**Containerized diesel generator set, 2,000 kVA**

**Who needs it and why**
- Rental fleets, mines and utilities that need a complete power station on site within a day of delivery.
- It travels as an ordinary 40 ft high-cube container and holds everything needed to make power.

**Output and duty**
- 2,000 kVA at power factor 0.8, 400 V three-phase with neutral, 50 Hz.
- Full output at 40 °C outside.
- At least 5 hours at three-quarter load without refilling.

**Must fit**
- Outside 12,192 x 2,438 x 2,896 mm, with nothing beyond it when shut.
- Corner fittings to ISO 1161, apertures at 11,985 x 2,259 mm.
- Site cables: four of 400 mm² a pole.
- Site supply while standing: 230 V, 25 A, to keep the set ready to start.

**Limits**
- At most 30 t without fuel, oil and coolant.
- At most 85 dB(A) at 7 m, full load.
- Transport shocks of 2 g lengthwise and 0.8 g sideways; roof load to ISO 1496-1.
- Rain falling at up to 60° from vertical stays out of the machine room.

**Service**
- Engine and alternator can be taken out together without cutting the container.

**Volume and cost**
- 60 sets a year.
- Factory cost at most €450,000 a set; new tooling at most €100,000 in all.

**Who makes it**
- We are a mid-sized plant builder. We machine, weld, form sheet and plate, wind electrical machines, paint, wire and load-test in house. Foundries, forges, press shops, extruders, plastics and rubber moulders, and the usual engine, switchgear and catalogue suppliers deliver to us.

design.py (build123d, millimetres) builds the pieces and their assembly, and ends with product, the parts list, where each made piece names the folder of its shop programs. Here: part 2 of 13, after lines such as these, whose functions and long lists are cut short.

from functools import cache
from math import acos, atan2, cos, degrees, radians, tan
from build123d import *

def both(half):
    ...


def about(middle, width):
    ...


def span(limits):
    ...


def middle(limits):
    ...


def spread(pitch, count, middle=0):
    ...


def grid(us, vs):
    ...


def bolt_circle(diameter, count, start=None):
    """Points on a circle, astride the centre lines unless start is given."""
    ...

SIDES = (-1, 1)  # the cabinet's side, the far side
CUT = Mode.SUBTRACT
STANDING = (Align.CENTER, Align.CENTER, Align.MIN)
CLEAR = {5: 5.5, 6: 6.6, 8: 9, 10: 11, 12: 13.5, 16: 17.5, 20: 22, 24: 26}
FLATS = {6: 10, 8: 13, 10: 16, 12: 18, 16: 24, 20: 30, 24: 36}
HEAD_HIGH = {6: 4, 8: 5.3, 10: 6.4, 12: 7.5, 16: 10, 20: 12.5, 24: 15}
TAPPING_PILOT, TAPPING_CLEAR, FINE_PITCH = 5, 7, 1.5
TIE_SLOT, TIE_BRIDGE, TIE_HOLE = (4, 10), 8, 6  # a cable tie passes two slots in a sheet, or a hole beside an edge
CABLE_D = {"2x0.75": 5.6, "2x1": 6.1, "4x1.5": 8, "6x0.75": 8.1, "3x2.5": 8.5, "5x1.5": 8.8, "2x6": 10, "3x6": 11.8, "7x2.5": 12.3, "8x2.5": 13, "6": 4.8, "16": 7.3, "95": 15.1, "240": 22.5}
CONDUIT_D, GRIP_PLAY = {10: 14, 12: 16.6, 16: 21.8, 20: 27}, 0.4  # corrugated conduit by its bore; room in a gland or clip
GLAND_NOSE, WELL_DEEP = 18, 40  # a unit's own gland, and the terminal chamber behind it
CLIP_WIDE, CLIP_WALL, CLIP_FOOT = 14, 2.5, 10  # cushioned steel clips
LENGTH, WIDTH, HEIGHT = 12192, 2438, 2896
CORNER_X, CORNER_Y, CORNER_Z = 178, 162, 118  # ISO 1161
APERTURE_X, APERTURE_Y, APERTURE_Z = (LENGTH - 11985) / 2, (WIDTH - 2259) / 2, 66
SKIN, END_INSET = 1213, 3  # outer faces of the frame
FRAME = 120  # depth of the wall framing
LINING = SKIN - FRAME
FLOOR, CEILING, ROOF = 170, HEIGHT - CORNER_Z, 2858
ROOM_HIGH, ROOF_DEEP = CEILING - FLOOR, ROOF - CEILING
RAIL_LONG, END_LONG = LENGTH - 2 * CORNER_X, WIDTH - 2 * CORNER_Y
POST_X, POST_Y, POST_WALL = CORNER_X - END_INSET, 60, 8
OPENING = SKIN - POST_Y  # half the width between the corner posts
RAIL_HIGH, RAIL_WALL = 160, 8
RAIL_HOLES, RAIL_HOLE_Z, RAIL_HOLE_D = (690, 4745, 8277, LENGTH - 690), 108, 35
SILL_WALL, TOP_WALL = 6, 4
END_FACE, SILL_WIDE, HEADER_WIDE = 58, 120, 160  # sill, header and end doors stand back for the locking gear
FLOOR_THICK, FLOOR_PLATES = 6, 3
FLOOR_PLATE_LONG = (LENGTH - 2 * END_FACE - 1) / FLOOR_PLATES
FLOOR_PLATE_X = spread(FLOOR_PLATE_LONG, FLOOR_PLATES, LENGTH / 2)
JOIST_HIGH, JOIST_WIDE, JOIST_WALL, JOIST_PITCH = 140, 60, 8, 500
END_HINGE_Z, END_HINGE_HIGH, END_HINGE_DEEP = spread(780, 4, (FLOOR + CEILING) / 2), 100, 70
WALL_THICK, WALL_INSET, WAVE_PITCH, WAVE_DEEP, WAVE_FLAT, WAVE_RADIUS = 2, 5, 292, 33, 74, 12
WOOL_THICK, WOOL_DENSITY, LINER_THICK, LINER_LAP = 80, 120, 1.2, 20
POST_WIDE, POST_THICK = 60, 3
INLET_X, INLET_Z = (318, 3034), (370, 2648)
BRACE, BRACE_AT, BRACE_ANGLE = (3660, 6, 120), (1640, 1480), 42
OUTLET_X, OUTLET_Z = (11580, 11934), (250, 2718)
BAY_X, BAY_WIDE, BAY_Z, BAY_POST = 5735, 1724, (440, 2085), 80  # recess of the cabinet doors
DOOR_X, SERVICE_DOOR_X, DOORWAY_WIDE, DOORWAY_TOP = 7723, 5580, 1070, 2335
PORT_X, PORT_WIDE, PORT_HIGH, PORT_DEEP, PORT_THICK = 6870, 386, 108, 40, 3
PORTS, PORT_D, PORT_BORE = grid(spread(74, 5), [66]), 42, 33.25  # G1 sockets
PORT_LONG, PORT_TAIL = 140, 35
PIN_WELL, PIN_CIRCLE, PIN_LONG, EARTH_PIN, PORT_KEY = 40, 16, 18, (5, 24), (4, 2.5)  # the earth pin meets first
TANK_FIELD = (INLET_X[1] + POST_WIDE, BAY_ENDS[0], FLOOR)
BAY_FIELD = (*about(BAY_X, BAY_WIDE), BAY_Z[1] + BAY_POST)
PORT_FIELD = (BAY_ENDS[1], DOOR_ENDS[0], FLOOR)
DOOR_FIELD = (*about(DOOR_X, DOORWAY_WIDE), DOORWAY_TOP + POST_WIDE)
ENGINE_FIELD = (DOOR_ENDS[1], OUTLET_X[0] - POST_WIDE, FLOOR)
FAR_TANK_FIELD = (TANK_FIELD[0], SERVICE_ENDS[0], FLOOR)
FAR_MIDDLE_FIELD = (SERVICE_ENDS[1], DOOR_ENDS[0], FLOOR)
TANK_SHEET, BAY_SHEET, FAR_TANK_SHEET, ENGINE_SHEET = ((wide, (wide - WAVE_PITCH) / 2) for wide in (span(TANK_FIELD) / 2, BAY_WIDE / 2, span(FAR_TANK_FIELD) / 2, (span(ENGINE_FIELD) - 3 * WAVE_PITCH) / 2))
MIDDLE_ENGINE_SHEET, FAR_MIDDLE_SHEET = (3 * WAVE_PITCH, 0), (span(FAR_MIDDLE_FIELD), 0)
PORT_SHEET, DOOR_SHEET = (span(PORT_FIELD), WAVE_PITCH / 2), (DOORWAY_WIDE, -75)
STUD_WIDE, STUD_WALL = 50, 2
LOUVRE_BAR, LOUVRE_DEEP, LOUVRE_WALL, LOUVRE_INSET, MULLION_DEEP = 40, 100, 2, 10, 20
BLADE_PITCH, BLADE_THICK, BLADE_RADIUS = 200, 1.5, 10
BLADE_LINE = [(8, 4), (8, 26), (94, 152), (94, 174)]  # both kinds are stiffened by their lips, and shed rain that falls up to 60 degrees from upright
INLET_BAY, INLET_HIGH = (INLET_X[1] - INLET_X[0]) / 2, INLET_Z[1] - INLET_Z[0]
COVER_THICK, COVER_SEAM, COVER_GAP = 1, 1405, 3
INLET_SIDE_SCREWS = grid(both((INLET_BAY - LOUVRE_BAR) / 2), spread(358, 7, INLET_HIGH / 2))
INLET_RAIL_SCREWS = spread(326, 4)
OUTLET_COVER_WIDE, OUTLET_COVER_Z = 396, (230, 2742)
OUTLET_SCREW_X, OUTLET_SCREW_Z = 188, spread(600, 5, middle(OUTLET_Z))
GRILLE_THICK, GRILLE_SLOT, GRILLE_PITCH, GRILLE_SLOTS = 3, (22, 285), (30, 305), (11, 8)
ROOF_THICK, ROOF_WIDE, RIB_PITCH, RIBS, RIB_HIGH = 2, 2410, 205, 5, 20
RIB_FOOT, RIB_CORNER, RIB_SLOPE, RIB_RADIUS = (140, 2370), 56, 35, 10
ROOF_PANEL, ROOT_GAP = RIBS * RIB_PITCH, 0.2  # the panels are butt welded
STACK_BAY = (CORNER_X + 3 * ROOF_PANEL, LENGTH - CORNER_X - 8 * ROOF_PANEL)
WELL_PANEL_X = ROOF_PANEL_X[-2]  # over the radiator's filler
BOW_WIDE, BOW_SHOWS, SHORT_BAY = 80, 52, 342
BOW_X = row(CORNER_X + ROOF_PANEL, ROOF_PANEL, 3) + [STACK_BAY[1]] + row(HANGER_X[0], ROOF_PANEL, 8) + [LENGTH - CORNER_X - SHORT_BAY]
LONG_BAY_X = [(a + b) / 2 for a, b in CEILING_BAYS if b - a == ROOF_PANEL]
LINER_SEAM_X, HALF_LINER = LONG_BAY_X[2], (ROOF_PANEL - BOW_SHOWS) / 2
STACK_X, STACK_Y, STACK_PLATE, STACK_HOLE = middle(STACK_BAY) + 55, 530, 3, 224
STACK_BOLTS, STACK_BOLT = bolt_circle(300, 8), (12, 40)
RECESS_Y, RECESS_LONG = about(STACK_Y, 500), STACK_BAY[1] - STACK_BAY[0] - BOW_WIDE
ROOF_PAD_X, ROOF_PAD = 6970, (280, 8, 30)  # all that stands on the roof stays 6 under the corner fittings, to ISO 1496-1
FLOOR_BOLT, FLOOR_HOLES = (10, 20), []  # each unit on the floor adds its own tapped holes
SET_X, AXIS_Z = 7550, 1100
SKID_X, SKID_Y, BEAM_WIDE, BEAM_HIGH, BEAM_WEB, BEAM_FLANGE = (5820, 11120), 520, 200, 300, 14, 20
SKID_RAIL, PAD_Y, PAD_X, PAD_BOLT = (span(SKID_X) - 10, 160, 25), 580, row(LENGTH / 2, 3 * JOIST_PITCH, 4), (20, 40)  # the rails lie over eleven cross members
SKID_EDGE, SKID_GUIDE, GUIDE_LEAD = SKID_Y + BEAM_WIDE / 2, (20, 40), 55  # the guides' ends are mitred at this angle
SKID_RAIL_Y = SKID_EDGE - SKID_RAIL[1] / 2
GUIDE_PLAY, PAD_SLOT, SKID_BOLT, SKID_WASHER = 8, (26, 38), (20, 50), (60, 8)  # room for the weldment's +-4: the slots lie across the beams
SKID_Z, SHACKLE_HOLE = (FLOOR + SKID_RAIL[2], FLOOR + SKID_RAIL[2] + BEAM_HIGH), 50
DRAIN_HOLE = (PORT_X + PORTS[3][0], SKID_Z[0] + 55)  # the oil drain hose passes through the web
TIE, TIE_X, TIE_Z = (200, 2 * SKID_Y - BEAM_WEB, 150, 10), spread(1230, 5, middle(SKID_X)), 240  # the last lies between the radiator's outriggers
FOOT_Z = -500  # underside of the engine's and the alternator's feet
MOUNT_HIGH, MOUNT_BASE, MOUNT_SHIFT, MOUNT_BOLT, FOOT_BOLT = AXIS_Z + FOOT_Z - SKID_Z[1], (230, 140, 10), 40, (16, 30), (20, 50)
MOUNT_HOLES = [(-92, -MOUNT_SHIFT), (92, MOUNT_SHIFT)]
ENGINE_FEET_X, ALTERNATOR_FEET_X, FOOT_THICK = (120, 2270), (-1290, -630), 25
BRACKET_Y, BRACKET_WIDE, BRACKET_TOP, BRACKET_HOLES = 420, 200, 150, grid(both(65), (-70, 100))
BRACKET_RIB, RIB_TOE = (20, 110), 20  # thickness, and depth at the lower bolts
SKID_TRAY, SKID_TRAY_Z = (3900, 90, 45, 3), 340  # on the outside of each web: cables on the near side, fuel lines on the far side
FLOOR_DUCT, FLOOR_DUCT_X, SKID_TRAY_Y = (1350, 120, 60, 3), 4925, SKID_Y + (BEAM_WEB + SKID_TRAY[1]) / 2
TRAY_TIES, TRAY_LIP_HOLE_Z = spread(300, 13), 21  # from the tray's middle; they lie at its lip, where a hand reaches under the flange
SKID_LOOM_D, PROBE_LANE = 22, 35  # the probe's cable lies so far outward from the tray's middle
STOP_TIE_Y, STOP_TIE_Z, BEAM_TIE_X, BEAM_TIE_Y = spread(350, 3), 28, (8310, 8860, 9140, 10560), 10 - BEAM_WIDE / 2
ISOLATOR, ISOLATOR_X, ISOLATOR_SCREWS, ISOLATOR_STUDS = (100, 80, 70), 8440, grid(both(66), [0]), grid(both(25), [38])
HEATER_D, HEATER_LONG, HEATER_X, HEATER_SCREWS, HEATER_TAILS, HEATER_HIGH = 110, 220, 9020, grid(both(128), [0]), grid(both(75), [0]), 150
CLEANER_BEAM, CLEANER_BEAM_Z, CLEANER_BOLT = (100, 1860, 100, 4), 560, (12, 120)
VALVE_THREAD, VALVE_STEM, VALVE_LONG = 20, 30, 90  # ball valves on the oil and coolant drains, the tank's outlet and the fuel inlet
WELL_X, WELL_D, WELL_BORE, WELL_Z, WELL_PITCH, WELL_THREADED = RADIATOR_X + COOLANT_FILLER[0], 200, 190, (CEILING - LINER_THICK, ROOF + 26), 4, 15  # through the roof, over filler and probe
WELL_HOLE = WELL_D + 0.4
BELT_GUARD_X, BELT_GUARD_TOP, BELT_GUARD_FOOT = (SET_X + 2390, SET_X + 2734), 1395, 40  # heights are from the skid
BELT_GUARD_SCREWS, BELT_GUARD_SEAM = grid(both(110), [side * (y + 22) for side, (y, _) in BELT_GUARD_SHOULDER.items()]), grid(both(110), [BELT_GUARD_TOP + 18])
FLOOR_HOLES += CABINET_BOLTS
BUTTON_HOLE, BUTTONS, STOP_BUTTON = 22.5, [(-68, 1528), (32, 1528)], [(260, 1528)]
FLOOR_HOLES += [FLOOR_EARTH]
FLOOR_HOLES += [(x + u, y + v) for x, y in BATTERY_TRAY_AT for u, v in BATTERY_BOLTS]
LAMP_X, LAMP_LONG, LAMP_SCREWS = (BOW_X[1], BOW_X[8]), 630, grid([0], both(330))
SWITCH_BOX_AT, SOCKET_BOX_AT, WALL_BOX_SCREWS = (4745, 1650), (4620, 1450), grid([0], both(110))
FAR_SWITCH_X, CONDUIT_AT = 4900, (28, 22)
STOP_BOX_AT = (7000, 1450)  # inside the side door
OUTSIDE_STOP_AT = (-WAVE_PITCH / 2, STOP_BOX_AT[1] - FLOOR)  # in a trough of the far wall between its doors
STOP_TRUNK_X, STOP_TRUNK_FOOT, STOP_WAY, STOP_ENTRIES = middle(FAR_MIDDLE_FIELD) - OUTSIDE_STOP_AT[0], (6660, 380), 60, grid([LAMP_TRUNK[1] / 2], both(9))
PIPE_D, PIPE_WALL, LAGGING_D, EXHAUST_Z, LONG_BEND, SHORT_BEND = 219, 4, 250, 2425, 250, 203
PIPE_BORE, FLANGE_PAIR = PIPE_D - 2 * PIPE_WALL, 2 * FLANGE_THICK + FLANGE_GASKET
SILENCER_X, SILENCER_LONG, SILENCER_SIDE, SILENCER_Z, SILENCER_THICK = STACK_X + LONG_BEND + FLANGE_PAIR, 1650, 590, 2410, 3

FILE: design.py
STACK_Z, COLLAR_THICK = (EXHAUST_Z + LONG_BEND + FLANGE_PAIR, ROOF + 20), 16
CAP_PIVOT, CAP_SWING = (-140, 0, 5), 80  # from the stack's mouth
CAP_BAND_Z, CAP_SLIT, CAP_LUG, CAP_SCREW = (-16, -2), 4, (20, 4), 6
HANGER, HANGER_WALL, CRADLE_LEG, CRADLE_WALL = 50, 4, 60, 6
HANGER_Y, CRADLE_Z = both((SILENCER_SIDE + HANGER) / 2 + 2), SILENCER_Z - SILENCER_SIDE / 2

# Fuel tank
TANK_X, TANK_Y, TANK_Z, TANK_THICK = (2310, 3890), (-500, 700), (270, 1470), 5
TANK_FOOT_X = spread(JOIST_PITCH, 3, -50)  # their webs stand on cross members, and their bolts pass beside these
TANK_FOOT_WIDE, TANK_FOOT_WALL, TANK_BOLT_Y = 80, 6, both(span(TANK_Y) / 2 + 35)
FLOOR_HOLES += [(middle(TANK_X) + x, middle(TANK_Y) + y) for x, y in grid(TANK_FOOT_X[::2], TANK_BOLT_Y)]
FILLER_AT, FILLER_D, FILLER_HIGH, FILLER_PITCH, FILLER_THREADED = (-670, 150), 60, 50, 2, 22  # places from the middle of the tank
HATCH_AT, HATCH, HATCH_HIGH, HATCH_LID, HATCH_THICK = (30, -25), 180, 60, 240, 6
HATCH_SCREWS = grid(both(106), both(58)) + grid(both(58), both(106))
SENDER_AT, BREATHER_AT, FUEL_PIPES_AT, FUEL_PIPE_D = (70, -70), (720, 470), [(720, -510), (720, -340)], 26.9
DIP_Z, RETURN_Z, COCK_SOCKET = (TANK_Z[0] + 60, TANK_Z[1] + 10), (TANK_Z[1] - 60, TANK_Z[1] + 60), (30, 20)
SIPHON_VALVE, SIPHON_COIL, VENT_TAIL = 60, (36, 70), (45, 20)  # the valve's height; its coil, across and out; the breather's tail, out and up
VENT_X, VENT_Z, VENT_D, VENT_LONG = middle(FAR_TANK_FIELD) + WAVE_PITCH, TANK_Z[1] + 130, 17.2, 120  # in a trough of the far wall, above the filler
TANK_EAR, TANK_TOP_EARS, TANK_SIDE_EARS = (20, 30), spread(360, 4), spread(450, 3, 550)  # the leads are tied to ears of the top and the far side
SENDER_HIGH = 50  # without its plug

# Sound splitters behind both inlets and before the outlets
SPLITTER_THICK, SPLITTER_DEEP, SPLITTER_PITCH, SPLITTER_SHEET, BANK_PLATE = 200, 300, 540, 1.2, 4
SPLITTER_NOSE, BANK_EAR, EAR_OUT = 60, 40, SPLITTER_DEEP / 2 + 20  # the plates' ears lie under the roof bows
SPLITTER_Z = (FLOOR + BANK_PLATE, CEILING - LINER_THICK - BANK_PLATE)
INLET_BANK_X, INLET_BANK_Y, INLET_SPLITTERS = middle(BOW_X), LINING - BRACE[1] - 5 - SPLITTER_DEEP / 2, spread(SPLITTER_PITCH, 5)
OUTLET_BANK_X, OUTLET_SPLITTERS = BOW_X[-2] + EAR_OUT, spread(SPLITTER_PITCH, 4)
BOW_SCREW_Y = INLET_BANK_Y - EAR_OUT
INLET_BANK_HOLES, OUTLET_BANK_HOLES = grid(both(ROOF_PANEL / 2), [EAR_OUT]), grid(both(BOW_SCREW_Y), [EAR_OUT])
INLET_BANK_BOLTS, OUTLET_BANK_BOLTS = grid(both(1.5 * SPLITTER_PITCH), both(100)), grid(both(SPLITTER_PITCH), (-20, 120))
FLOOR_HOLES += [(INLET_BANK_X + x, side * INLET_BANK_Y + y) for x, y in INLET_BANK_BOLTS for side in SIDES] + [(OUTLET_BANK_X - x, y) for y, x in OUTLET_BANK_BOLTS]

# Louvre that closes the right end and comes out for the skid
END_LOUVRE_WIDE, END_LOUVRE_HIGH, END_LOUVRE_BOLT = 2 * OPENING - 6, ROOM_HIGH - 4, (10, 110)
END_LOUVRE_BAY = END_LOUVRE_WIDE - 2 * LOUVRE_BAR
END_LOUVRE_BOLT_Z, LOUVRE_STOP = spread(1100, 3, END_LOUVRE_HIGH / 2), (46, 10)

# Side doors: sizes across are from the middle of the recess
DOOR_INSET, SURROUND_THICK, DOOR_GAP = 45, 6, 5
LEAF_DEEP, LEAF_THICK, LEAF_WOOL = 64, 2, 50
REBATE_THICK, REBATE_LAP, SEAL_WIDE, SEAL_THICK = 4, 25, 20, 15
DOOR_WIDE, DOOR_Z = 940, (270, 2230)
HINGE_OUT, HINGE_BESIDE = 14, 15  # the pin, from the leaf's face and edge
HINGE_FOOT_HOLES, HINGE_STRAP_HOLES, HINGE_THICK = grid([8], both(38)), grid((-55, -135), [0]), 6
BACKING_WIDE, BACKING_THICK, BACKING_END = 110, 6, 25  # stiffens the leaf behind its hinges
DOOR_HINGE_Z, DOOR_BUFFER_Z, DOOR_BUFFER_X = spread(825, 3, sum(DOOR_Z) / 2), about(sum(DOOR_Z) / 2, 1540), 378
BUFFER_D, BUFFER_HIGH, BUFFER_STEM = 30, 24, 8
DOOR_SWING, BAY_DOOR_SWING = 154, 142
LATCH_X, LATCH_Z, LATCH_SWING = -390, 1246, 45
LATCH_HOLES, STRIKE_X, STRIKE_HOLES = grid((-45, 75), both(24)), -115, [(-14, -26), (14, -26)]
LATCH_SPINDLE, LATCH_SQUARE, LATCH_BORE, INSIDE_LEVER_Y = 16, 10, 28, (68, 82)  # the latch opens from inside too
BAY_DOOR_Z, BAY_HINGE_Z, BAY_BUFFER_Z, BAY_BUFFER_X = (877, 1998), (1028, 1846), (1083, 1791), 752
LEFT_LEAF, RIGHT_LEAF = (-812, 50), (56, 812)
STIFFENER_X, STIFFENER = (LEFT_LEAF[0] + 140, LEFT_LEAF[1] - 5), (40, 60, 2)
WINDOW_X, WINDOW_Z, WINDOW, WINDOW_R, WINDOW_RIM, PANE_THICK = 433, 1636, (426, 320), 85, 28, 4
PANEL_Z, PANEL_THICK, LEFT_PANEL, RIGHT_PANEL = (458, 812), 3, (-812, 18), (79, 812)
PANEL_SCREW_IN, PANEL_SCREW_Z = 114, (557, 795)
# Studs of the earth lead across each door's hinges: on the rebate, and on the leaf's backing
DOOR_BOND, BAY_BOND, BOND_TIE = ((490, 1560), (375, 1440)), ((630, 1950), (710, 1720)), (DOOR_WIDE / 2 - REBATE_LAP - 6, 1440)
PANEL_SWITCH_AT, PANEL_SWITCH_THREAD = (-303, 0), 12  # under the gland plate

# Locking gear, on the cabinet's left door and on both end doors
ROD_D, ROD_WALL, ROD_OUT, ROD_FREE, ROD_SWING = 26.9, 2.6, 22, 90, 93
CAM_HUB, CAM_TONGUE, KEEPER = 16, (38, 12, 32), (70, 42, 30)
GUIDE_HIGH, ROD_FLOAT = 76, 0.25
HANDLE_LONG, HANDLE_WIDE, HANDLE_THICK = 276, 36, 8
GUIDE_HOLES, CATCH_HOLES, GUIDE_THICK, CATCH_THICK = grid(both(29), [0]), [(-45, 45), (-235, -45)], 4, 2
BAY_ROD_X, BAY_KEEPER_Z, BAY_GUIDE_Z, BAY_HANDLE_Z = -70, (840, 2035), (995, 1880), 1425

# End doors: sizes across are from the middle of a leaf
END_GAP, END_LEAF_DEEP, END_STILE, END_RAIL, END_WALL = 8, 100, 100, 150, 3
END_SEAL, END_SEAL_LAP = END_GAP + 2, END_GAP + 5  # as moulded: posts, header and sill squeeze it by a fifth
END_SEAL_INSETS = (24, 6)  # where the leaves meet, the near one's gasket laps the far one's, and the locking rods press it 2 into that
END_LEAF_WIDE, END_LEAF_Z = OPENING - 2 * END_GAP, (FLOOR + END_GAP, CEILING - END_GAP)
END_RAIL_Z = (END_LEAF_Z[0], END_LEAF_Z[1] - 2 * END_RAIL - 1400, END_LEAF_Z[1] - END_RAIL)
END_DOOR_SHEET = (END_LEAF_WIDE - 2 * END_STILE, 0)
END_PANEL_Z = [(low + END_RAIL, high) for low, high in zip(END_RAIL_Z, END_RAIL_Z[1:])]
END_ROD_X, END_KEEPER_Z = both(330), (FLOOR - 40, CEILING + 40)
END_PIN_X, END_PIN_Y, END_PIN_D, END_DOOR_SWING = 24, 1193, 14, 225  # with the handles turned out


# ---------------------------------------------------------------- Features: each adds to, or cuts from, the part being built


def level(z):
    """The plane at height z; a sketch on it has x and y."""
    return Plane.XY.offset(z)


def across(x):
    """The plane at x; a sketch on it has y and z, and it looks toward +x."""
    return Plane.YZ.offset(x)


def facing(y):
    """The plane at y; a sketch on it has x and z, and it looks toward -y."""
    return Plane.XZ.offset(-y)


def block(x, y, z, radius=0, axis=Axis.Z, mode=Mode.ADD):
    """A block between the given limits, with its edges along axis rounded."""
    with BuildPart() as feature:
        with Locations((min(x), min(y), min(z))):
            Box(max(x) - min(x), max(y) - min(y), max(z) - min(z), align=Align.MIN)
        if radius:
            fillet(feature.edges().filter_by(axis) if axis else feature.edges(), radius)
    add(feature.part, mode=mode)


def bosses(plane, points, diameter, length, mode=Mode.ADD):
    with BuildSketch(plane) as sketch:
        with Locations(*points):
            Circle(diameter / 2)
    extrude(sketch.sketch, length, dir=plane.z_dir, mode=mode)


def holes(plane, points, diameter, depth):
    bosses(plane, points, diameter, depth, CUT)


def bolt_heads(plane, points, size, way=1):
    with BuildSketch(plane) as sketch:
        with Locations(*points):
            RegularPolygon(FLATS[size] / 2, 6, major_radius=False)
    extrude(sketch.sketch, way * HEAD_HIGH[size], dir=plane.z_dir)


def prism(plane, outline, length, radius=0, mode=Mode.ADD):
    with BuildSketch(plane) as sketch:
        Polygon(*outline, align=None)
        if radius:
            fillet(sketch.vertices(), radius)
    extrude(sketch.sketch, length, dir=plane.z_dir, mode=mode)


def windows(plane, points, size, depth):
    with BuildSketch(plane) as sketch:
        with Locations(*points):
            Rectangle(*size)
    extrude(sketch.sketch, depth, dir=plane.z_dir, mode=CUT)


def tie_slots(plane, points, depth, upright=True):
    """A bridge between two slots at each point, for a cable that runs along the plane's y, or else its x."""
    pair, order = grid(both((TIE_BRIDGE + TIE_SLOT[0]) / 2), [0]), 1 if upright else -1
    windows(plane, placed_holes([slot[::order] for slot in pair], points), TIE_SLOT[::order], depth)


def own_gland(plane, at, cable, well):
    """A bought unit's gland on the plane, and the chamber behind it where the cores land."""
    bosses(plane, [at], cable + 10, GLAND_NOSE)
    holes(plane.offset(GLAND_NOSE), [at], cable + GRIP_PLAY, -GLAND_NOSE - 3)
    holes(plane.offset(-3), [at], well, 3 - WELL_DEEP)


def terminal_stud(plane, points, size, room):
    """Studs on the plane, each with its nut drawn over the room that the lugs take."""
    bosses(plane, points, size, room + HEAD_HIGH[size] + 3)
    bolt_heads(plane.offset(room), points, size)


def harness_clips(clips, cable):
    for at, along, foot in clips:
        band = Plane(at, z_dir=along).offset(-CLIP_WIDE / 2)
        bosses(Plane(at, z_dir=foot), [(0, 0)], CLIP_FOOT, Vector(foot).length)
        bosses(band, [(0, 0)], cable + GRIP_PLAY + 2 * CLIP_WALL, CLIP_WIDE)
        holes(band.offset(-CLIP_WIDE), [(0, 0)], cable + GRIP_PLAY, 3 * CLIP_WIDE)


def u_section(plane, wide, top, length, mode=Mode.ADD):
    """A half round under the plane's origin, with straight sides up to top."""
    with BuildSketch(plane) as sketch:
        with BuildLine():
            Polyline((-wide / 2, 0), (-wide / 2, top), (wide / 2, top), (wide / 2, 0))
            ThreePointArc((wide / 2, 0), (0, -wide / 2), (-wide / 2, 0))
        make_face()
    extrude(sketch.sketch, length, dir=plane.z_dir, mode=mode)


def turned(plane, profile, at=(0, 0), mode=Mode.ADD):
    """Revolves points (radius, height above the plane) about the plane's normal through at; a third number rounds that corner."""
    centre = plane.from_local_coords(tuple(at))
    with BuildSketch(Plane(centre, plane.x_dir, -plane.y_dir)) as sketch:
        Polygon(*[point[:2] for point in profile], align=None)
        for point in profile:
            if point[2:]:
                fillet(sketch.vertices().sort_by_distance((*point[:2], 0))[0], point[2])
    revolve(sketch.sketch, Axis(centre, plane.z_dir), mode=mode)


def eased(profile, size=1):
    """An anticlockwise turned profile with its square outside corners chamfered."""
    points, result = [Vector(point) for point in profile], []
    for before, corner, after in zip(points[-1:] + points, points, points[1:] + points):
        into, onward = (corner - before).normalized(), (after - corner).normalized()
        roomy = min((corner - before).length, (after - corner).length) > 2 * size
        result += [corner - into * size, corner + onward * size] if corner.X and roomy and into.cross(onward).Z > 0.99 else [corner]
    return [(point.X, point.Y) for point in result]


def folded(plane, line, thick, length, radius=None):
    """Bent sheet: line is one face, the metal lies on its left, and the inside radius is one thickness unless given."""
    inner = radius or thick
    turns = [(b[0] - a[0]) * (c[1] - b[1]) - (b[1] - a[1]) * (c[0] - b[0]) for a, b, c in zip(line, line[1:], line[2:])]
    with BuildSketch(plane) as sketch:
        with BuildLine():
            FilletPolyline(*line, radius=[inner + thick if turn > 0 else inner for turn in turns])
            other = beside(line, thick)
            FilletPolyline(*other, radius=[inner if turn > 0 else inner + thick for turn in turns])
            Line(line[0], other[0])
            Line(line[-1], other[-1])
        make_face()
    extrude(sketch.sketch, length, dir=plane.z_dir)


def beside(line, distance):
    """The polyline that runs at a distance on the left of line."""
    normals = [Vector(a[1] - b[1], b[0] - a[0]).normalized() for a, b in zip(line, line[1:])]
    shifts = [(m + n) * (distance / (1 + m.dot(n))) for m, n in zip(normals[:1] + normals, normals + normals[-1:])]
    return [(u + shift.X, v + shift.Y) for (u, v), shift in zip(line, shifts)]


def piped(points, bend, diameter, bore=0, mode=Mode.ADD):
    """A rod or tube along straight runs through the points, with bends of one radius."""
    with BuildLine() as path:
        FilletPolyline(*points, radius=bend)
    with BuildSketch(Plane(points[0], z_dir=Vector(points[1]) - Vector(points[0]))) as sketch:
        Circle(diameter / 2)
        if bore:
            Circle(bore / 2, mode=CUT)
    sweep(sketch.sketch, path.wire(), mode=mode)


# ---------------------------------------------------------------- Stock and standard shapes: centred on the z axis, standing on z = 0


def slab(x, y, z):
    with BuildPart() as part:
        Box(x, y, z, align=STANDING)
    return part.part


def box_tube(x, y, z, wall, axis=None):
    """Rectangular hollow section with corners of twice the wall; it runs along its longest size unless axis is given."""
    axis = axis or (Axis.X, Axis.Y, Axis.Z)[(x, y, z).index(max(x, y, z))]
    dx, dy, dz = (wall * (1 - along) for along in axis.direction)
    with BuildPart() as part:
        block(both(x / 2), both(y / 2), (0, z), 2 * wall, axis)
        block(both(x / 2 - dx), both(y / 2 - dy), (dz, z - dz), wall, axis, CUT)
    return part.part


def ring(outside, bore, high):
    with BuildPart() as part:
        with BuildSketch():
            Circle(outside / 2)
            Circle(bore / 2, mode=CUT)
        extrude(amount=high)
    return part.part


def tray(wide, high, deep, thick):
    """An upright panel with its face on y = 0 and four flanges toward +y; the corners are relieved."""
    relief = 2 * thick + 0.5
    with BuildPart() as part:
        folded(level(relief), [(-wide / 2, deep), (-wide / 2, 0), (wide / 2, 0), (wide / 2, deep)], thick, high - 2 * relief)
        folded(across(relief - wide / 2), [(deep, high), (0, high), (0, 0), (deep, 0)], thick, wide - 2 * relief)
    return part.part


def hexagon(size, high):
    flats = FLATS[size]
    corner, bevel = flats / 2 / cos(radians(30)) + 0.1, 0.062 * flats
    with BuildPart() as part:
        with BuildSketch():
            RegularPolygon(flats / 2, 6, major_radius=False)
        extrude(amount=high)
        turned(level(0), [(0, 0), (corner, 0), (corner, high - bevel), (flats / 2 - 0.2, high), (0, high)], mode=Mode.INTERSECT)
    return part.part


@cache
def hex_bolt(size, length):
    """ISO 4017."""
    with BuildPart() as part:
        add(hexagon(size, HEAD_HIGH[size]))
        turned(level(0), [(0, 0), (size / 2, 0), (size / 2, 0.6 - length), (size / 2 - 0.6, -length), (0, -length)])
    return part.part


def make_tapping_screw():
    with BuildPart() as part:
        turned(level(0), [(0, -19), (0.65, -19), (3.15, -14), (3.15, 0), (6, 0), (6, 3), (5.4, 4.5), (3.95, 5.2), (0, 5.2)])
    return part.part


def button_screw(size, length):
    """ISO 7380."""
    rim, high = 0.875 * size, 0.55 * size
    with BuildPart() as part:
        turned(level(0), [(0, -length), (size / 2, -length), (size / 2, 0), (rim, 0), (0.92 * rim, 0.45 * high), (0.45 * rim, high), (0, high)])
        prism(level(high), bolt_circle(0.73 * size, 6), -0.6 * high, mode=CUT)
    return part.part


def make_button_screw():
    return button_screw(8, 16)


def make_cover_screw():
    return button_screw(6, 12)


# ---------------------------------------------------------------- Container frame


def corner_core(past=0):
    """The hollow of a corner fitting with its three apertures, which run on past its faces."""
    with BuildPart() as part:
        block((20, CORNER_X - 11), (20, CORNER_Y - 14), (28.5, CORNER_Z - 10), 8, None)
        for plane, at, size, turn, depth in ((level(-past), (APERTURE_X, APERTURE_Y), (124.5, 63.5), 0, 40 + past), (facing(-past), (APERTURE_X, APERTURE_Z), (79.5, 51), 90, -30 - past),
                                             (across(-past), (APERTURE_Y, APERTURE_Z), (79.5, 51), 90, 30 + past)):
            with BuildSketch(plane):
                with Locations(at):
                    SlotOverall(*size, rotation=turn)
            extrude(amount=depth)
    return part.part


def make_corner_fitting():
    """ISO 1161; top and bottom fittings have the same end aperture"""
    with BuildPart() as part:
        block((0, CORNER_X), (0, CORNER_Y), (0, CORNER_Z))
        add(corner_core(), mode=CUT)
    return part.part


def make_mirrored_corner_fitting():
    with BuildPart() as part:
        add(make_corner_fitting())
        mirror(about=Plane.XZ, mode=Mode.REPLACE)
    return part.part


def make_corner_post():
    return box_tube(POST_X, POST_Y, HEIGHT - 2 * CORNER_Z, POST_WALL)


def make_hinge_post():
    with BuildPart() as part:
        add(make_corner_post())
        for z in END_HINGE_Z:
            block((-POST_X / 2, END_HINGE_DEEP - END_INSET - POST_X / 2), both(POST_Y), about(z - CORNER_Z, END_HINGE_HIGH), mode=CUT)
    return part.part


def channel(wide, high, thick):
    """The outline of a channel with its back on u = 0 and its flanges toward -u."""
    return [(0, 0), (0, high), (-wide, high), (-wide, high - thick), (-thick, high - thick), (-thick, thick), (-wide, thick), (-wide, 0)]


def make_bottom_rail():
    with BuildPart() as part:
        prism(across(-RAIL_LONG / 2), channel(POST_Y, RAIL_HIGH, RAIL_WALL), RAIL_LONG)
        holes(facing(0), [(x - LENGTH / 2, RAIL_HOLE_Z - FLOOR + RAIL_HIGH) for x in RAIL_HOLES], RAIL_HOLE_D, RAIL_WALL)
    return part.part


def make_cross_member():
    with BuildPart() as part:
        prism(facing(OPENING), channel(JOIST_WIDE, JOIST_HIGH, JOIST_WALL), 2 * OPENING)
    return part.part


def make_end_sill():
    return box_tube(SILL_WIDE, END_LONG, JOIST_HIGH, SILL_WALL)

def make_end_header():
    return box_tube(HEADER_WIDE, END_LONG, ROOF_DEEP, TOP_WALL)


def make_top_rail():
    return box_tube(RAIL_LONG, FRAME, ROOF_DEEP, TOP_WALL)


def make_roof_bow():
    """All are tapped for a lamp and for the splitter banks."""
    with BuildPart() as part:
        add(box_tube(BOW_WIDE, 2 * LINING, ROOF_DEEP, POST_THICK))
        holes(level(0), LAMP_SCREWS + grid([0], both(BOW_SCREW_Y)), 6, POST_THICK)
    return part.part


def floor_plate(middle):
    """Tread plate, drawn smooth"""
    with BuildPart() as part:
        Box(FLOOR_PLATE_LONG, 2 * OPENING, FLOOR_THICK, align=STANDING)
        for x, y in FLOOR_HOLES:
            if abs(x - middle) < FLOOR_PLATE_LONG / 2:
                holes(level(0), [(x - middle, y)], FLOOR_BOLT[0], FLOOR_THICK)
    return part.part


def make_inlet_floor():
    return floor_plate(FLOOR_PLATE_X[0])


def make_middle_floor():
    return floor_plate(FLOOR_PLATE_X[1])


def make_outlet_floor():
    return floor_plate(FLOOR_PLATE_X[2])


def make_floor_duct():
    """It keeps feet off the fuel lines inside the service door"""
    return box_tube(*FLOOR_DUCT)


# ---------------------------------------------------------------- Side walls: x along the wall as seen from outside, y inward


def make_wall_post():
    return box_tube(POST_WIDE, FRAME, ROOM_HIGH, POST_THICK)


def make_bay_post():
    return box_tube(BAY_POST, FRAME, ROOM_HIGH, POST_THICK)


def make_bay_rail():
    return box_tube(BAY_WIDE, FRAME, BAY_POST, POST_THICK)


def make_bay_apron():
    return tray(BAY_WIDE, BAY_Z[0] - BAY_POST - FLOOR, FRAME - WOOL_THICK, WALL_THICK)


def make_door_header():
    return box_tube(DOORWAY_WIDE, FRAME, POST_WIDE, POST_THICK)


def make_inlet_jamb():
    return box_tube(INLET_X[0] - CORNER_X, FRAME, ROOM_HIGH, POST_THICK)


def make_inlet_sill():
    return box_tube(2 * INLET_BAY, FRAME, INLET_Z[0] - FLOOR, POST_THICK)


def make_inlet_head():
    return box_tube(2 * INLET_BAY, FRAME, CEILING - INLET_Z[1], POST_THICK)


def make_inlet_brace():
    """Behind the louvre, it carries the wall's shear across the opening in tension, from the corner post down to the sill"""
    with BuildPart() as part:
        Box(*BRACE)
    return part.part


def outlet_upright(wide):
    """The opening lies toward +x. The tapped holes go through both faces, so that it serves either side."""
    with BuildPart() as part:
        add(box_tube(wide, FRAME, ROOM_HIGH, POST_THICK))
        holes(facing(FRAME / 2), [((wide + OUTLET_X[1] - OUTLET_X[0]) / 2 - OUTLET_SCREW_X, z - FLOOR) for z in OUTLET_SCREW_Z], 6, FRAME)
    return part.part


def make_outlet_post():
    return outlet_upright(POST_WIDE)


def make_outlet_jamb():
    return outlet_upright(LENGTH - CORNER_X - OUTLET_X[1])


def make_outlet_sill():
    return box_tube(OUTLET_X[1] - OUTLET_X[0], FRAME, OUTLET_Z[0] - FLOOR, POST_THICK)


def make_outlet_head():
    return box_tube(OUTLET_X[1] - OUTLET_X[0], FRAME, CEILING - OUTLET_Z[1], POST_THICK)


def make_wall_stud():
    return box_tube(STUD_WIDE, WOOL_THICK, ROOM_HIGH, STUD_WALL)


def waves(wide, crest):
    """The outer face of a corrugated sheet in plan; it begins and ends on a flat."""
    slope = WAVE_PITCH / 2 - WAVE_FLAT
    flanks = [[(x + way * WAVE_FLAT / 2, 0), (x + way * (WAVE_FLAT / 2 + slope), WAVE_DEEP)] for x in spread(WAVE_PITCH, 25, crest) for way in SIDES]
    line = sorted(point for flank in flanks if all(abs(x) < wide / 2 - 15 for x, _ in flank) for point in flank)
    return [(-wide / 2, line[0][1]), *line, (wide / 2, line[-1][1])]


def wall_panel(sheet, high=ROOM_HIGH):
    with BuildPart() as part:
        folded(level(0), waves(*sheet), WALL_THICK, high, WAVE_RADIUS)
    return part.part


def make_tank_wall():
    return wall_panel(TANK_SHEET)


def make_bay_wall():
    return wall_panel(BAY_SHEET, CEILING - BAY_FIELD[2])


def make_port_wall():
    with BuildPart() as part:
        add(wall_panel(PORT_SHEET))
        block(about(PORT_X - middle(PORT_FIELD), PORT_WIDE), both(FRAME), (0, PORT_HIGH), mode=CUT)
    return part.part


def make_door_wall():
    return wall_panel(DOOR_SHEET, CEILING - DOOR_FIELD[2])


def make_engine_wall():
    return wall_panel(ENGINE_SHEET)


def make_middle_engine_wall():
    return wall_panel(MIDDLE_ENGINE_SHEET)


def make_far_tank_wall():
    return wall_panel(FAR_TANK_SHEET)


def make_vent_wall():
    with BuildPart() as part:
        add(make_far_tank_wall())
        holes(facing(WAVE_DEEP), [(FAR_TANK_SHEET[0] / 2 + middle(FAR_TANK_FIELD) - VENT_X, VENT_Z - FLOOR)], CLEAR[16], -WALL_THICK)
    return part.part


def make_far_middle_wall():
    with BuildPart() as part:
        add(wall_panel(FAR_MIDDLE_SHEET))
        holes(facing(WAVE_DEEP), [OUTSIDE_STOP_AT], BUTTON_HOLE, -WALL_THICK)
    return part.part


def make_port_plate():
    with BuildPart() as part:
        add(tray(PORT_WIDE, PORT_HIGH, PORT_DEEP, PORT_THICK))
        holes(facing(PORT_THICK), PORTS, PORT_D + 0.4, PORT_THICK)
    return part.part


def port(deep, tail):
    """A weld-in body, open to the outside at z = 0, with a tail toward the room"""
    with BuildPart() as part:
        turned(level(0), [(0, deep), (PORT_BORE / 2, deep), (PORT_BORE / 2, 0), (PORT_D / 2, 0), (PORT_D / 2, PORT_LONG - PORT_TAIL), (tail / 2, PORT_LONG - PORT_TAIL), (tail / 2, PORT_LONG), (0, PORT_LONG)])
    return part.part


def make_port_socket():
    """Oil drain and coolant drain."""
    with BuildPart() as part:
        add(port(60, VALVE_THREAD))
        holes(level(0), [(0, 0)], 14, PORT_LONG)
    return part.part


def port_connector(pins, pin_d, keys):
    """Keys at these angles in its mouth let only its own plug in, and only one way round"""
    with BuildPart() as part:
        add(port(PIN_WELL, 24))
        bosses(level(PIN_WELL), bolt_circle(PIN_CIRCLE, pins, 90), pin_d, -PIN_LONG)
        with BuildSketch(level(2)):
            for angle in keys:
                with PolarLocations(PORT_BORE / 2, 1, angle):
                    Rectangle(2 * PORT_KEY[1], PORT_KEY[0])
        extrude(amount=PIN_WELL)
    return part.part


def make_shore_inlet():
    with BuildPart() as part:
        add(port_connector(3, 4, [90]))
        bosses(level(PIN_WELL), [(0, PIN_CIRCLE / 2)], EARTH_PIN[0], -EARTH_PIN[1])
    return part.part


def make_remote_connector():
    return port_connector(4, 2, [90, 210])


def make_earth_connector():
    with BuildPart() as part:
        add(port(60, 30))
        bosses(level(60), [(0, 0)], 20, -45)
        holes(level(PORT_LONG), [(0, 0)], CABLE_D["240"] + 1, -PORT_TAIL)
    return part.part


def lining(field, thick, lap=0, wide=None):
    """Wool or liner for a field, from y = 0 inward. All liners are cut from perforated sheet Rv 3-5 to DIN 24041, a third open, and drawn plain"""
    foot = field[2] - (lap if field[2] > FLOOR else 0)
    with BuildPart() as part:
        block(both((wide or span(field)) / 2 + lap), (0, thick), (foot - field[2], CEILING - field[2] - (2 if lap else 0)))
        if field is PORT_FIELD:
            holes(facing(thick), [(PORT_X - middle(field) + x, z) for x, z in PORTS], PORT_D + 4, thick)
        if field is FAR_MIDDLE_FIELD:
            holes(facing(thick), [OUTSIDE_STOP_AT], STOP_WAY, thick)
        if field is FAR_TANK_FIELD:
            holes(facing(thick), [(middle(field) - VENT_X, VENT_Z - FLOOR)], 30, thick)
        if boxes := {TANK_FIELD: [SWITCH_BOX_AT, SOCKET_BOX_AT], PORT_FIELD: [STOP_BOX_AT], FAR_TANK_FIELD: [(sum(field[:2]) - FAR_SWITCH_X, SWITCH_BOX_AT[1])]}.get(field):
            holes(facing(thick), lowered(placed_holes(WALL_BOX_SCREWS, boxes), FLOOR, middle(field)), TAPPING_PILOT if lap else 8, 20)
    return part.part


def make_tank_wool():
    return lining(TANK_FIELD, WOOL_THICK)


def make_bay_wool():
    return lining(BAY_FIELD, WOOL_THICK)


def make_port_wool():
    return lining(PORT_FIELD, WOOL_THICK)


def make_lintel_wool():
    return lining(DOOR_FIELD, WOOL_THICK)


def make_engine_wool():
    return lining(ENGINE_FIELD, WOOL_THICK, wide=(span(ENGINE_FIELD) - STUD_WIDE) / 2)


def make_far_tank_wool():
    return lining(FAR_TANK_FIELD, WOOL_THICK)


def make_far_middle_wool():
    return lining(FAR_MIDDLE_FIELD, WOOL_THICK)


def make_tank_liner():
    return lining(TANK_FIELD, LINER_THICK, LINER_LAP)


def make_bay_liner():
    return lining(BAY_FIELD, LINER_THICK, LINER_LAP)


def make_port_liner():
    return lining(PORT_FIELD, LINER_THICK, LINER_LAP)


def make_lintel_liner():
    return lining(DOOR_FIELD, LINER_THICK, LINER_LAP)


def make_engine_liner():
    return lining(ENGINE_FIELD, LINER_THICK, LINER_LAP, (span(ENGINE_FIELD) - STUD_WIDE) / 2)


def make_far_tank_liner():
    return lining(FAR_TANK_FIELD, LINER_THICK, LINER_LAP)


def make_far_middle_liner():
    return lining(FAR_MIDDLE_FIELD, LINER_THICK, LINER_LAP)


# ---------------------------------------------------------------- Louvres and shipping covers


def louvre_blade(line, length):
    with BuildPart() as part:
        folded(across(-length / 2), line, BLADE_THICK, length, BLADE_RADIUS)
    return part.part


def make_inlet_blade():
    return louvre_blade(BLADE_LINE, 2 * (INLET_BAY - LOUVRE_BAR))


def make_outlet_grille():
    slots_at = grid(spread(GRILLE_PITCH[0], GRILLE_SLOTS[0]), spread(GRILLE_PITCH[1], GRILLE_SLOTS[1], span(OUTLET_Z) / 2))
    with BuildPart() as part:
        block(both(span(OUTLET_X) / 2), (0, GRILLE_THICK), (0, span(OUTLET_Z)))
        windows(facing(GRILLE_THICK), slots_at, GRILLE_SLOT, GRILLE_THICK)
    return part.part


def make_inlet_stile():
    with BuildPart() as part:
        add(box_tube(LOUVRE_BAR, LOUVRE_DEEP, INLET_HIGH, LOUVRE_WALL))
        holes(facing(-LOUVRE_DEEP / 2), [(0, z) for x, z in INLET_SIDE_SCREWS if x > 0], TAPPING_PILOT, -LOUVRE_WALL)
    return part.part


def make_inlet_mullion():
    """Stands before the blades, where two covers meet."""
    with BuildPart() as part:
        add(box_tube(2 * LOUVRE_BAR, MULLION_DEEP, INLET_HIGH - 2 * LOUVRE_BAR, LOUVRE_WALL))
        holes(facing(-MULLION_DEEP / 2), grid(both(LOUVRE_BAR / 2), [z - LOUVRE_BAR for x, z in INLET_SIDE_SCREWS if x > 0]), TAPPING_PILOT, -MULLION_DEEP)
    return part.part


def make_lower_inlet_rail():
    return box_tube(2 * (INLET_BAY - LOUVRE_BAR), LOUVRE_DEEP, LOUVRE_BAR, LOUVRE_WALL)


def make_inlet_rail():
    with BuildPart() as part:
        add(make_lower_inlet_rail())
        holes(facing(-LOUVRE_DEEP / 2), [(x + bay, LOUVRE_BAR / 2) for x in INLET_RAIL_SCREWS for bay in both(INLET_BAY / 2)], TAPPING_PILOT, -LOUVRE_WALL)
    return part.part


def inlet_screws():
    return INLET_SIDE_SCREWS + grid(INLET_RAIL_SCREWS, [INLET_HIGH - LOUVRE_BAR / 2])


def shipping_cover(wide, z, screws):
    with BuildPart() as part:
        block(both(wide / 2), (-COVER_THICK, 0), z)
        holes(facing(0), [point for point in screws if z[0] < point[1] < z[1]], TAPPING_CLEAR, COVER_THICK)
    return part.part


def make_upper_inlet_cover():
    return shipping_cover(INLET_BAY - 2 * COVER_GAP, (COVER_SEAM - INLET_Z[0] + 1, INLET_HIGH - COVER_GAP), inlet_screws())


def make_lower_inlet_cover():
    return shipping_cover(INLET_BAY - 2 * COVER_GAP, (COVER_GAP, COVER_SEAM - INLET_Z[0] - 1), inlet_screws())


def make_outlet_cover():
    return shipping_cover(OUTLET_COVER_WIDE, (0, span(OUTLET_COVER_Z)), grid(both(OUTLET_SCREW_X), [z - OUTLET_COVER_Z[0] for z in OUTLET_SCREW_Z]))


# ---------------------------------------------------------------- Roof and ceiling


def roof_form(lift, margin=0):
    """All that lies under a face of the roof panel: its underside, or with lift = ROOF_THICK its top."""
    grow = lift * tan(radians(RIB_SLOPE / 2))
    with BuildPart() as rib:
        with BuildSketch(level(lift)):
            RectangleRounded(RIB_FOOT[0] + 2 * grow, RIB_FOOT[1] + 2 * grow, RIB_CORNER + grow)
        extrude(amount=RIB_HIGH, taper=90 - RIB_SLOPE)
    with BuildPart() as part:
        block(both((ROOF_PANEL - ROOT_GAP) / 2 + margin), both(ROOF_WIDE / 2 + margin), (-RIB_HIGH, lift))
        with GridLocations(RIB_PITCH, 0, RIBS, 1):
            add(rib.part)
        top = part.faces().filter_by(Axis.Z).group_by(Axis.Z)[1][0]
        fillet([edge for wire in top.inner_wires() for edge in wire.edges()], RIB_RADIUS + ROOF_THICK - lift)
        fillet(part.edges().group_by(Axis.Z)[-1], RIB_RADIUS + lift)
    return part.part


def make_roof_panel():
    with BuildPart() as part:
        add(roof_form(ROOF_THICK))
        add(roof_form(0), mode=CUT)
    return part.part


def over_filler(shape, x):
    """A layer of the roof whose middle lies at x, with the hole for the filler well"""
    with BuildPart() as part:
        add(shape)
        holes(level(0), [(WELL_X - x, 0)], WELL_HOLE, ROOF_DEEP)
    return part.part


def make_well_roof_panel():
    return over_filler(make_roof_panel(), WELL_PANEL_X)


def well_thread():
    return (level(span(WELL_Z)), [(0, 0)], WELL_BORE, -2 * WELL_THREADED)


def make_filler_well():
    """The radiator is filled, and its level probe drawn, from the roof"""
    return ring(WELL_D, WELL_BORE, span(WELL_Z))


def make_well_lid():
    plug, rim = WELL_BORE / 2, WELL_D / 2 + 5
    with BuildPart() as part:
        turned(level(0), [(0, -WELL_THREADED), (plug, -WELL_THREADED), (plug, 0), (rim, 0), (rim, 4), (rim - 2, 6), (0, 6)])
        holes(level(6), grid(both(50), [0]), 10, -6)  # for the pin key
    return part.part


def make_stack_plate():
    stacks = grid([STACK_X - middle(STACK_BAY)], both(STACK_Y))
    with BuildPart() as part:
        Box(span(STACK_BAY), ROOF_WIDE, STACK_PLATE, align=STANDING)
        holes(level(0), stacks, STACK_HOLE, STACK_PLATE)
        holes(level(0), placed_holes(STACK_BOLTS, stacks), CLEAR[STACK_BOLT[0]], STACK_PLATE)
    return part.part


def make_roof_pad():
    """An upstand on the roof's edge."""
    with BuildPart() as part:
        prism(facing(0), [(-ROOF_PAD[0] / 2, 0), (ROOF_PAD[0] / 2, 0), (ROOF_PAD[0] / 2 - 10, ROOF_PAD[2]), (10 - ROOF_PAD[0] / 2, ROOF_PAD[2])], -ROOF_PAD[1])
    return part.part


def make_ceiling_wool():
    return slab(ROOF_PANEL - BOW_WIDE, 2 * LINING, ROOF_DEEP)


def make_short_ceiling_wool():
    return slab(SHORT_BAY - BOW_WIDE - 1, 2 * LINING, ROOF_DEEP)


def make_ceiling_liner():
    return slab(ROOF_PANEL - BOW_SHOWS, 2 * LINING, LINER_THICK)


def make_half_ceiling_liner():
    """Over the tank two sheets meet in a seam."""
    return slab(HALF_LINER, 2 * LINING, LINER_THICK)


def make_short_ceiling_liner():
    return slab(SHORT_BAY - BOW_SHOWS, 2 * LINING, LINER_THICK)


def make_well_ceiling_wool():
    return over_filler(make_ceiling_wool(), LONG_BAY_X[-1])


def make_well_ceiling_liner():
    return over_filler(make_ceiling_liner(), LONG_BAY_X[-1])


def recess_liner(wide):
    """The ceiling is left open round the hot stacks; these close the wool beside them."""
    with BuildPart() as part:
        folded(across(-RECESS_LONG / 2), [(-wide / 2, ROOF_DEEP), (-wide / 2, 0), (wide / 2, 0), (wide / 2, ROOF_DEEP)], LINER_THICK, RECESS_LONG)
    return part.part


def make_middle_recess_liner():
    return recess_liner(2 * RECESS_Y[0])


def make_side_recess_liner():
    return recess_liner(LINING - RECESS_Y[1])


def make_middle_recess_wool():
    return slab(RECESS_LONG, 2 * RECESS_Y[0] - 4 * LINER_THICK, ROOF_DEEP - LINER_THICK)


def make_side_recess_wool():
    return slab(RECESS_LONG, LINING - RECESS_Y[1] - 4 * LINER_THICK, ROOF_DEEP - LINER_THICK)


# ---------------------------------------------------------------- Skid


def pad_slots():
    return grid([x - middle(SKID_X) for x in PAD_X], both(PAD_Y - SKID_Y))


def make_skid_beam():
    wide, web, flange = BEAM_WIDE / 2, BEAM_WEB / 2, BEAM_FLANGE
    half = [(wide, 0), (wide, flange), (web, flange), (web, BEAM_HIGH - flange), (wide, BEAM_HIGH - flange), (wide, BEAM_HIGH)]
    seats = [SET_X + x + u for x in ENGINE_FEET_X + ALTERNATOR_FEET_X for u, _ in MOUNT_HOLES]
    with BuildPart() as part:
        prism(across(-span(SKID_X) / 2), half + [(-y, z) for y, z in half[::-1]], span(SKID_X))
        with BuildSketch():
            with Locations(*pad_slots()):
                SlotOverall(*PAD_SLOT[::-1], rotation=90)
        extrude(amount=flange, mode=CUT)
        holes(level(BEAM_HIGH), grid([x - middle(SKID_X) for x in seats], both(MOUNT_SHIFT)), MOUNT_BOLT[0], -flange)
        holes(level(BEAM_HIGH), [(x + middle(BELT_GUARD_X) - middle(SKID_X), y - SKID_Y * (1 if y > 0 else -1)) for x, y in BELT_GUARD_SCREWS], 8, -flange)
        fittings = placed_holes(ISOLATOR_SCREWS, [(ISOLATOR_X, 0)]) + placed_holes(HEATER_SCREWS, [(HEATER_X, 0)])
        holes(level(BEAM_HIGH), lowered(fittings, MOUNT_SHIFT, middle(SKID_X)), 8, -flange)
        holes(facing(web), grid(both(span(SKID_X) / 2 - 500), [BEAM_HIGH / 2]) + lowered([DRAIN_HOLE], SKID_Z[0], middle(SKID_X)), SHACKLE_HOLE, BEAM_WEB)
        holes(level(BEAM_HIGH), [(x - middle(SKID_X), BEAM_TIE_Y) for x in BEAM_TIE_X], TIE_HOLE, -flange)
    return part.part


def make_skid_tie():
    return box_tube(*TIE)


def make_skid_tray():
    long, wide, high, thick = SKID_TRAY
    with BuildPart() as part:
        prism(across(-long / 2), [(y - wide / 2, -z) for z, y in channel(high, wide, thick)], long)
        holes(level(0), grid(TRAY_TIES, [7 - PROBE_LANE]), TIE_HOLE, thick)
        holes(facing(-wide / 2), grid(TRAY_TIES, [TRAY_LIP_HOLE_Z]), TIE_HOLE, -thick)
    return part.part


def make_skid_rail():
    """The set is winched in along the greased rails, between the guides, up to the stop: there its slots meet these holes."""
    with BuildPart() as part:
        Box(*SKID_RAIL)
        holes(level(-SKID_RAIL[2] / 2), grid([x - middle(SKID_X) for x in PAD_X], [PAD_Y - SKID_RAIL_Y]), SKID_BOLT[0], SKID_RAIL[2])
    return part.part


def make_skid_guide():
    """The skid runs along y = 0."""
    (wide, high), half = SKID_GUIDE, SKID_RAIL[0] / 2
    lead = wide * tan(radians(GUIDE_LEAD))
    with BuildPart() as part:
        prism(level(0), [(lead - half, 0), (half - lead, 0), (half, wide), (-half, wide)], high)
    return part.part


def make_skid_stop():
    with BuildPart() as part:
        Box(SKID_GUIDE[0], 2 * SKID_EDGE, SKID_GUIDE[1], align=STANDING)
        holes(across(-SKID_GUIDE[0] / 2), grid(STOP_TIE_Y, [STOP_TIE_Z]), TIE_HOLE, SKID_GUIDE[0])
    return part.part


def make_vibration_mount():
    with BuildPart() as part:
        block(both(MOUNT_BASE[0] / 2), both(MOUNT_BASE[1] / 2), (0, MOUNT_BASE[2]), 15)
        turned(level(0), [(0, 0), (68, 0), (64, 45), (52, 50), (52, 68), (66, 70), (66, MOUNT_HIGH - 14), (34, MOUNT_HIGH), (0, MOUNT_HIGH)])
        holes(level(0), MOUNT_HOLES, CLEAR[MOUNT_BOLT[0]], MOUNT_BASE[2])
        holes(level(MOUNT_HIGH), [(0, 0)], FOOT_BOLT[0], -35)
    return part.part


def engine_bracket(top):
    """Its back lies on y = 0 and its foot points toward -y."""
    with BuildPart() as part:
        folded(across(-BRACKET_WIDE / 2), [(BRACKET_Y - SKID_Y - 90, FOOT_Z), (0, FOOT_Z), (0, top)], FOOT_THICK, BRACKET_WIDE, 2 * FOOT_THICK)
        holes(facing(0), BRACKET_HOLES, CLEAR[FOOT_BOLT[0]], FOOT_THICK)
        holes(level(FOOT_Z), [(0, BRACKET_Y - SKID_Y)], CLEAR[FOOT_BOLT[0]], FOOT_THICK)
    return part.part


def make_engine_bracket():
    return engine_bracket(BRACKET_TOP)


def make_tall_engine_bracket():
    """At the flywheel end it rises to carry the air cleaners' beam."""
    return engine_bracket(CLEANER_BEAM_Z)


def make_bracket_rib():
    """Welded up a bracket's middle, or a tall one's rear edge, it takes the engine's sideways load; its toe leaves room for the spanner on the mount"""
    (thick, deep), low, high, (knee, shoulder) = BRACKET_RIB, FOOT_Z + 3 * FOOT_THICK + 5, BRACKET_TOP - 10, about(BRACKET_HOLES[0][1], 70)
    outline = [(0, low), (0, high), (RIB_TOE, high), (deep, shoulder), (deep, knee), (RIB_TOE, low)]
    with BuildPart() as part:
        prism(across(-thick / 2), [(-FOOT_THICK - out, z) for out, z in outline], thick)
    return part.part


def make_pad_bolt():
    return hex_bolt(*PAD_BOLT)


def make_skid_bolt():
    return washer_bolt(SKID_BOLT, SKID_WASHER)


def make_mount_bolt():
    return hex_bolt(*MOUNT_BOLT)


def make_foot_bolt():
    return hex_bolt(*FOOT_BOLT)
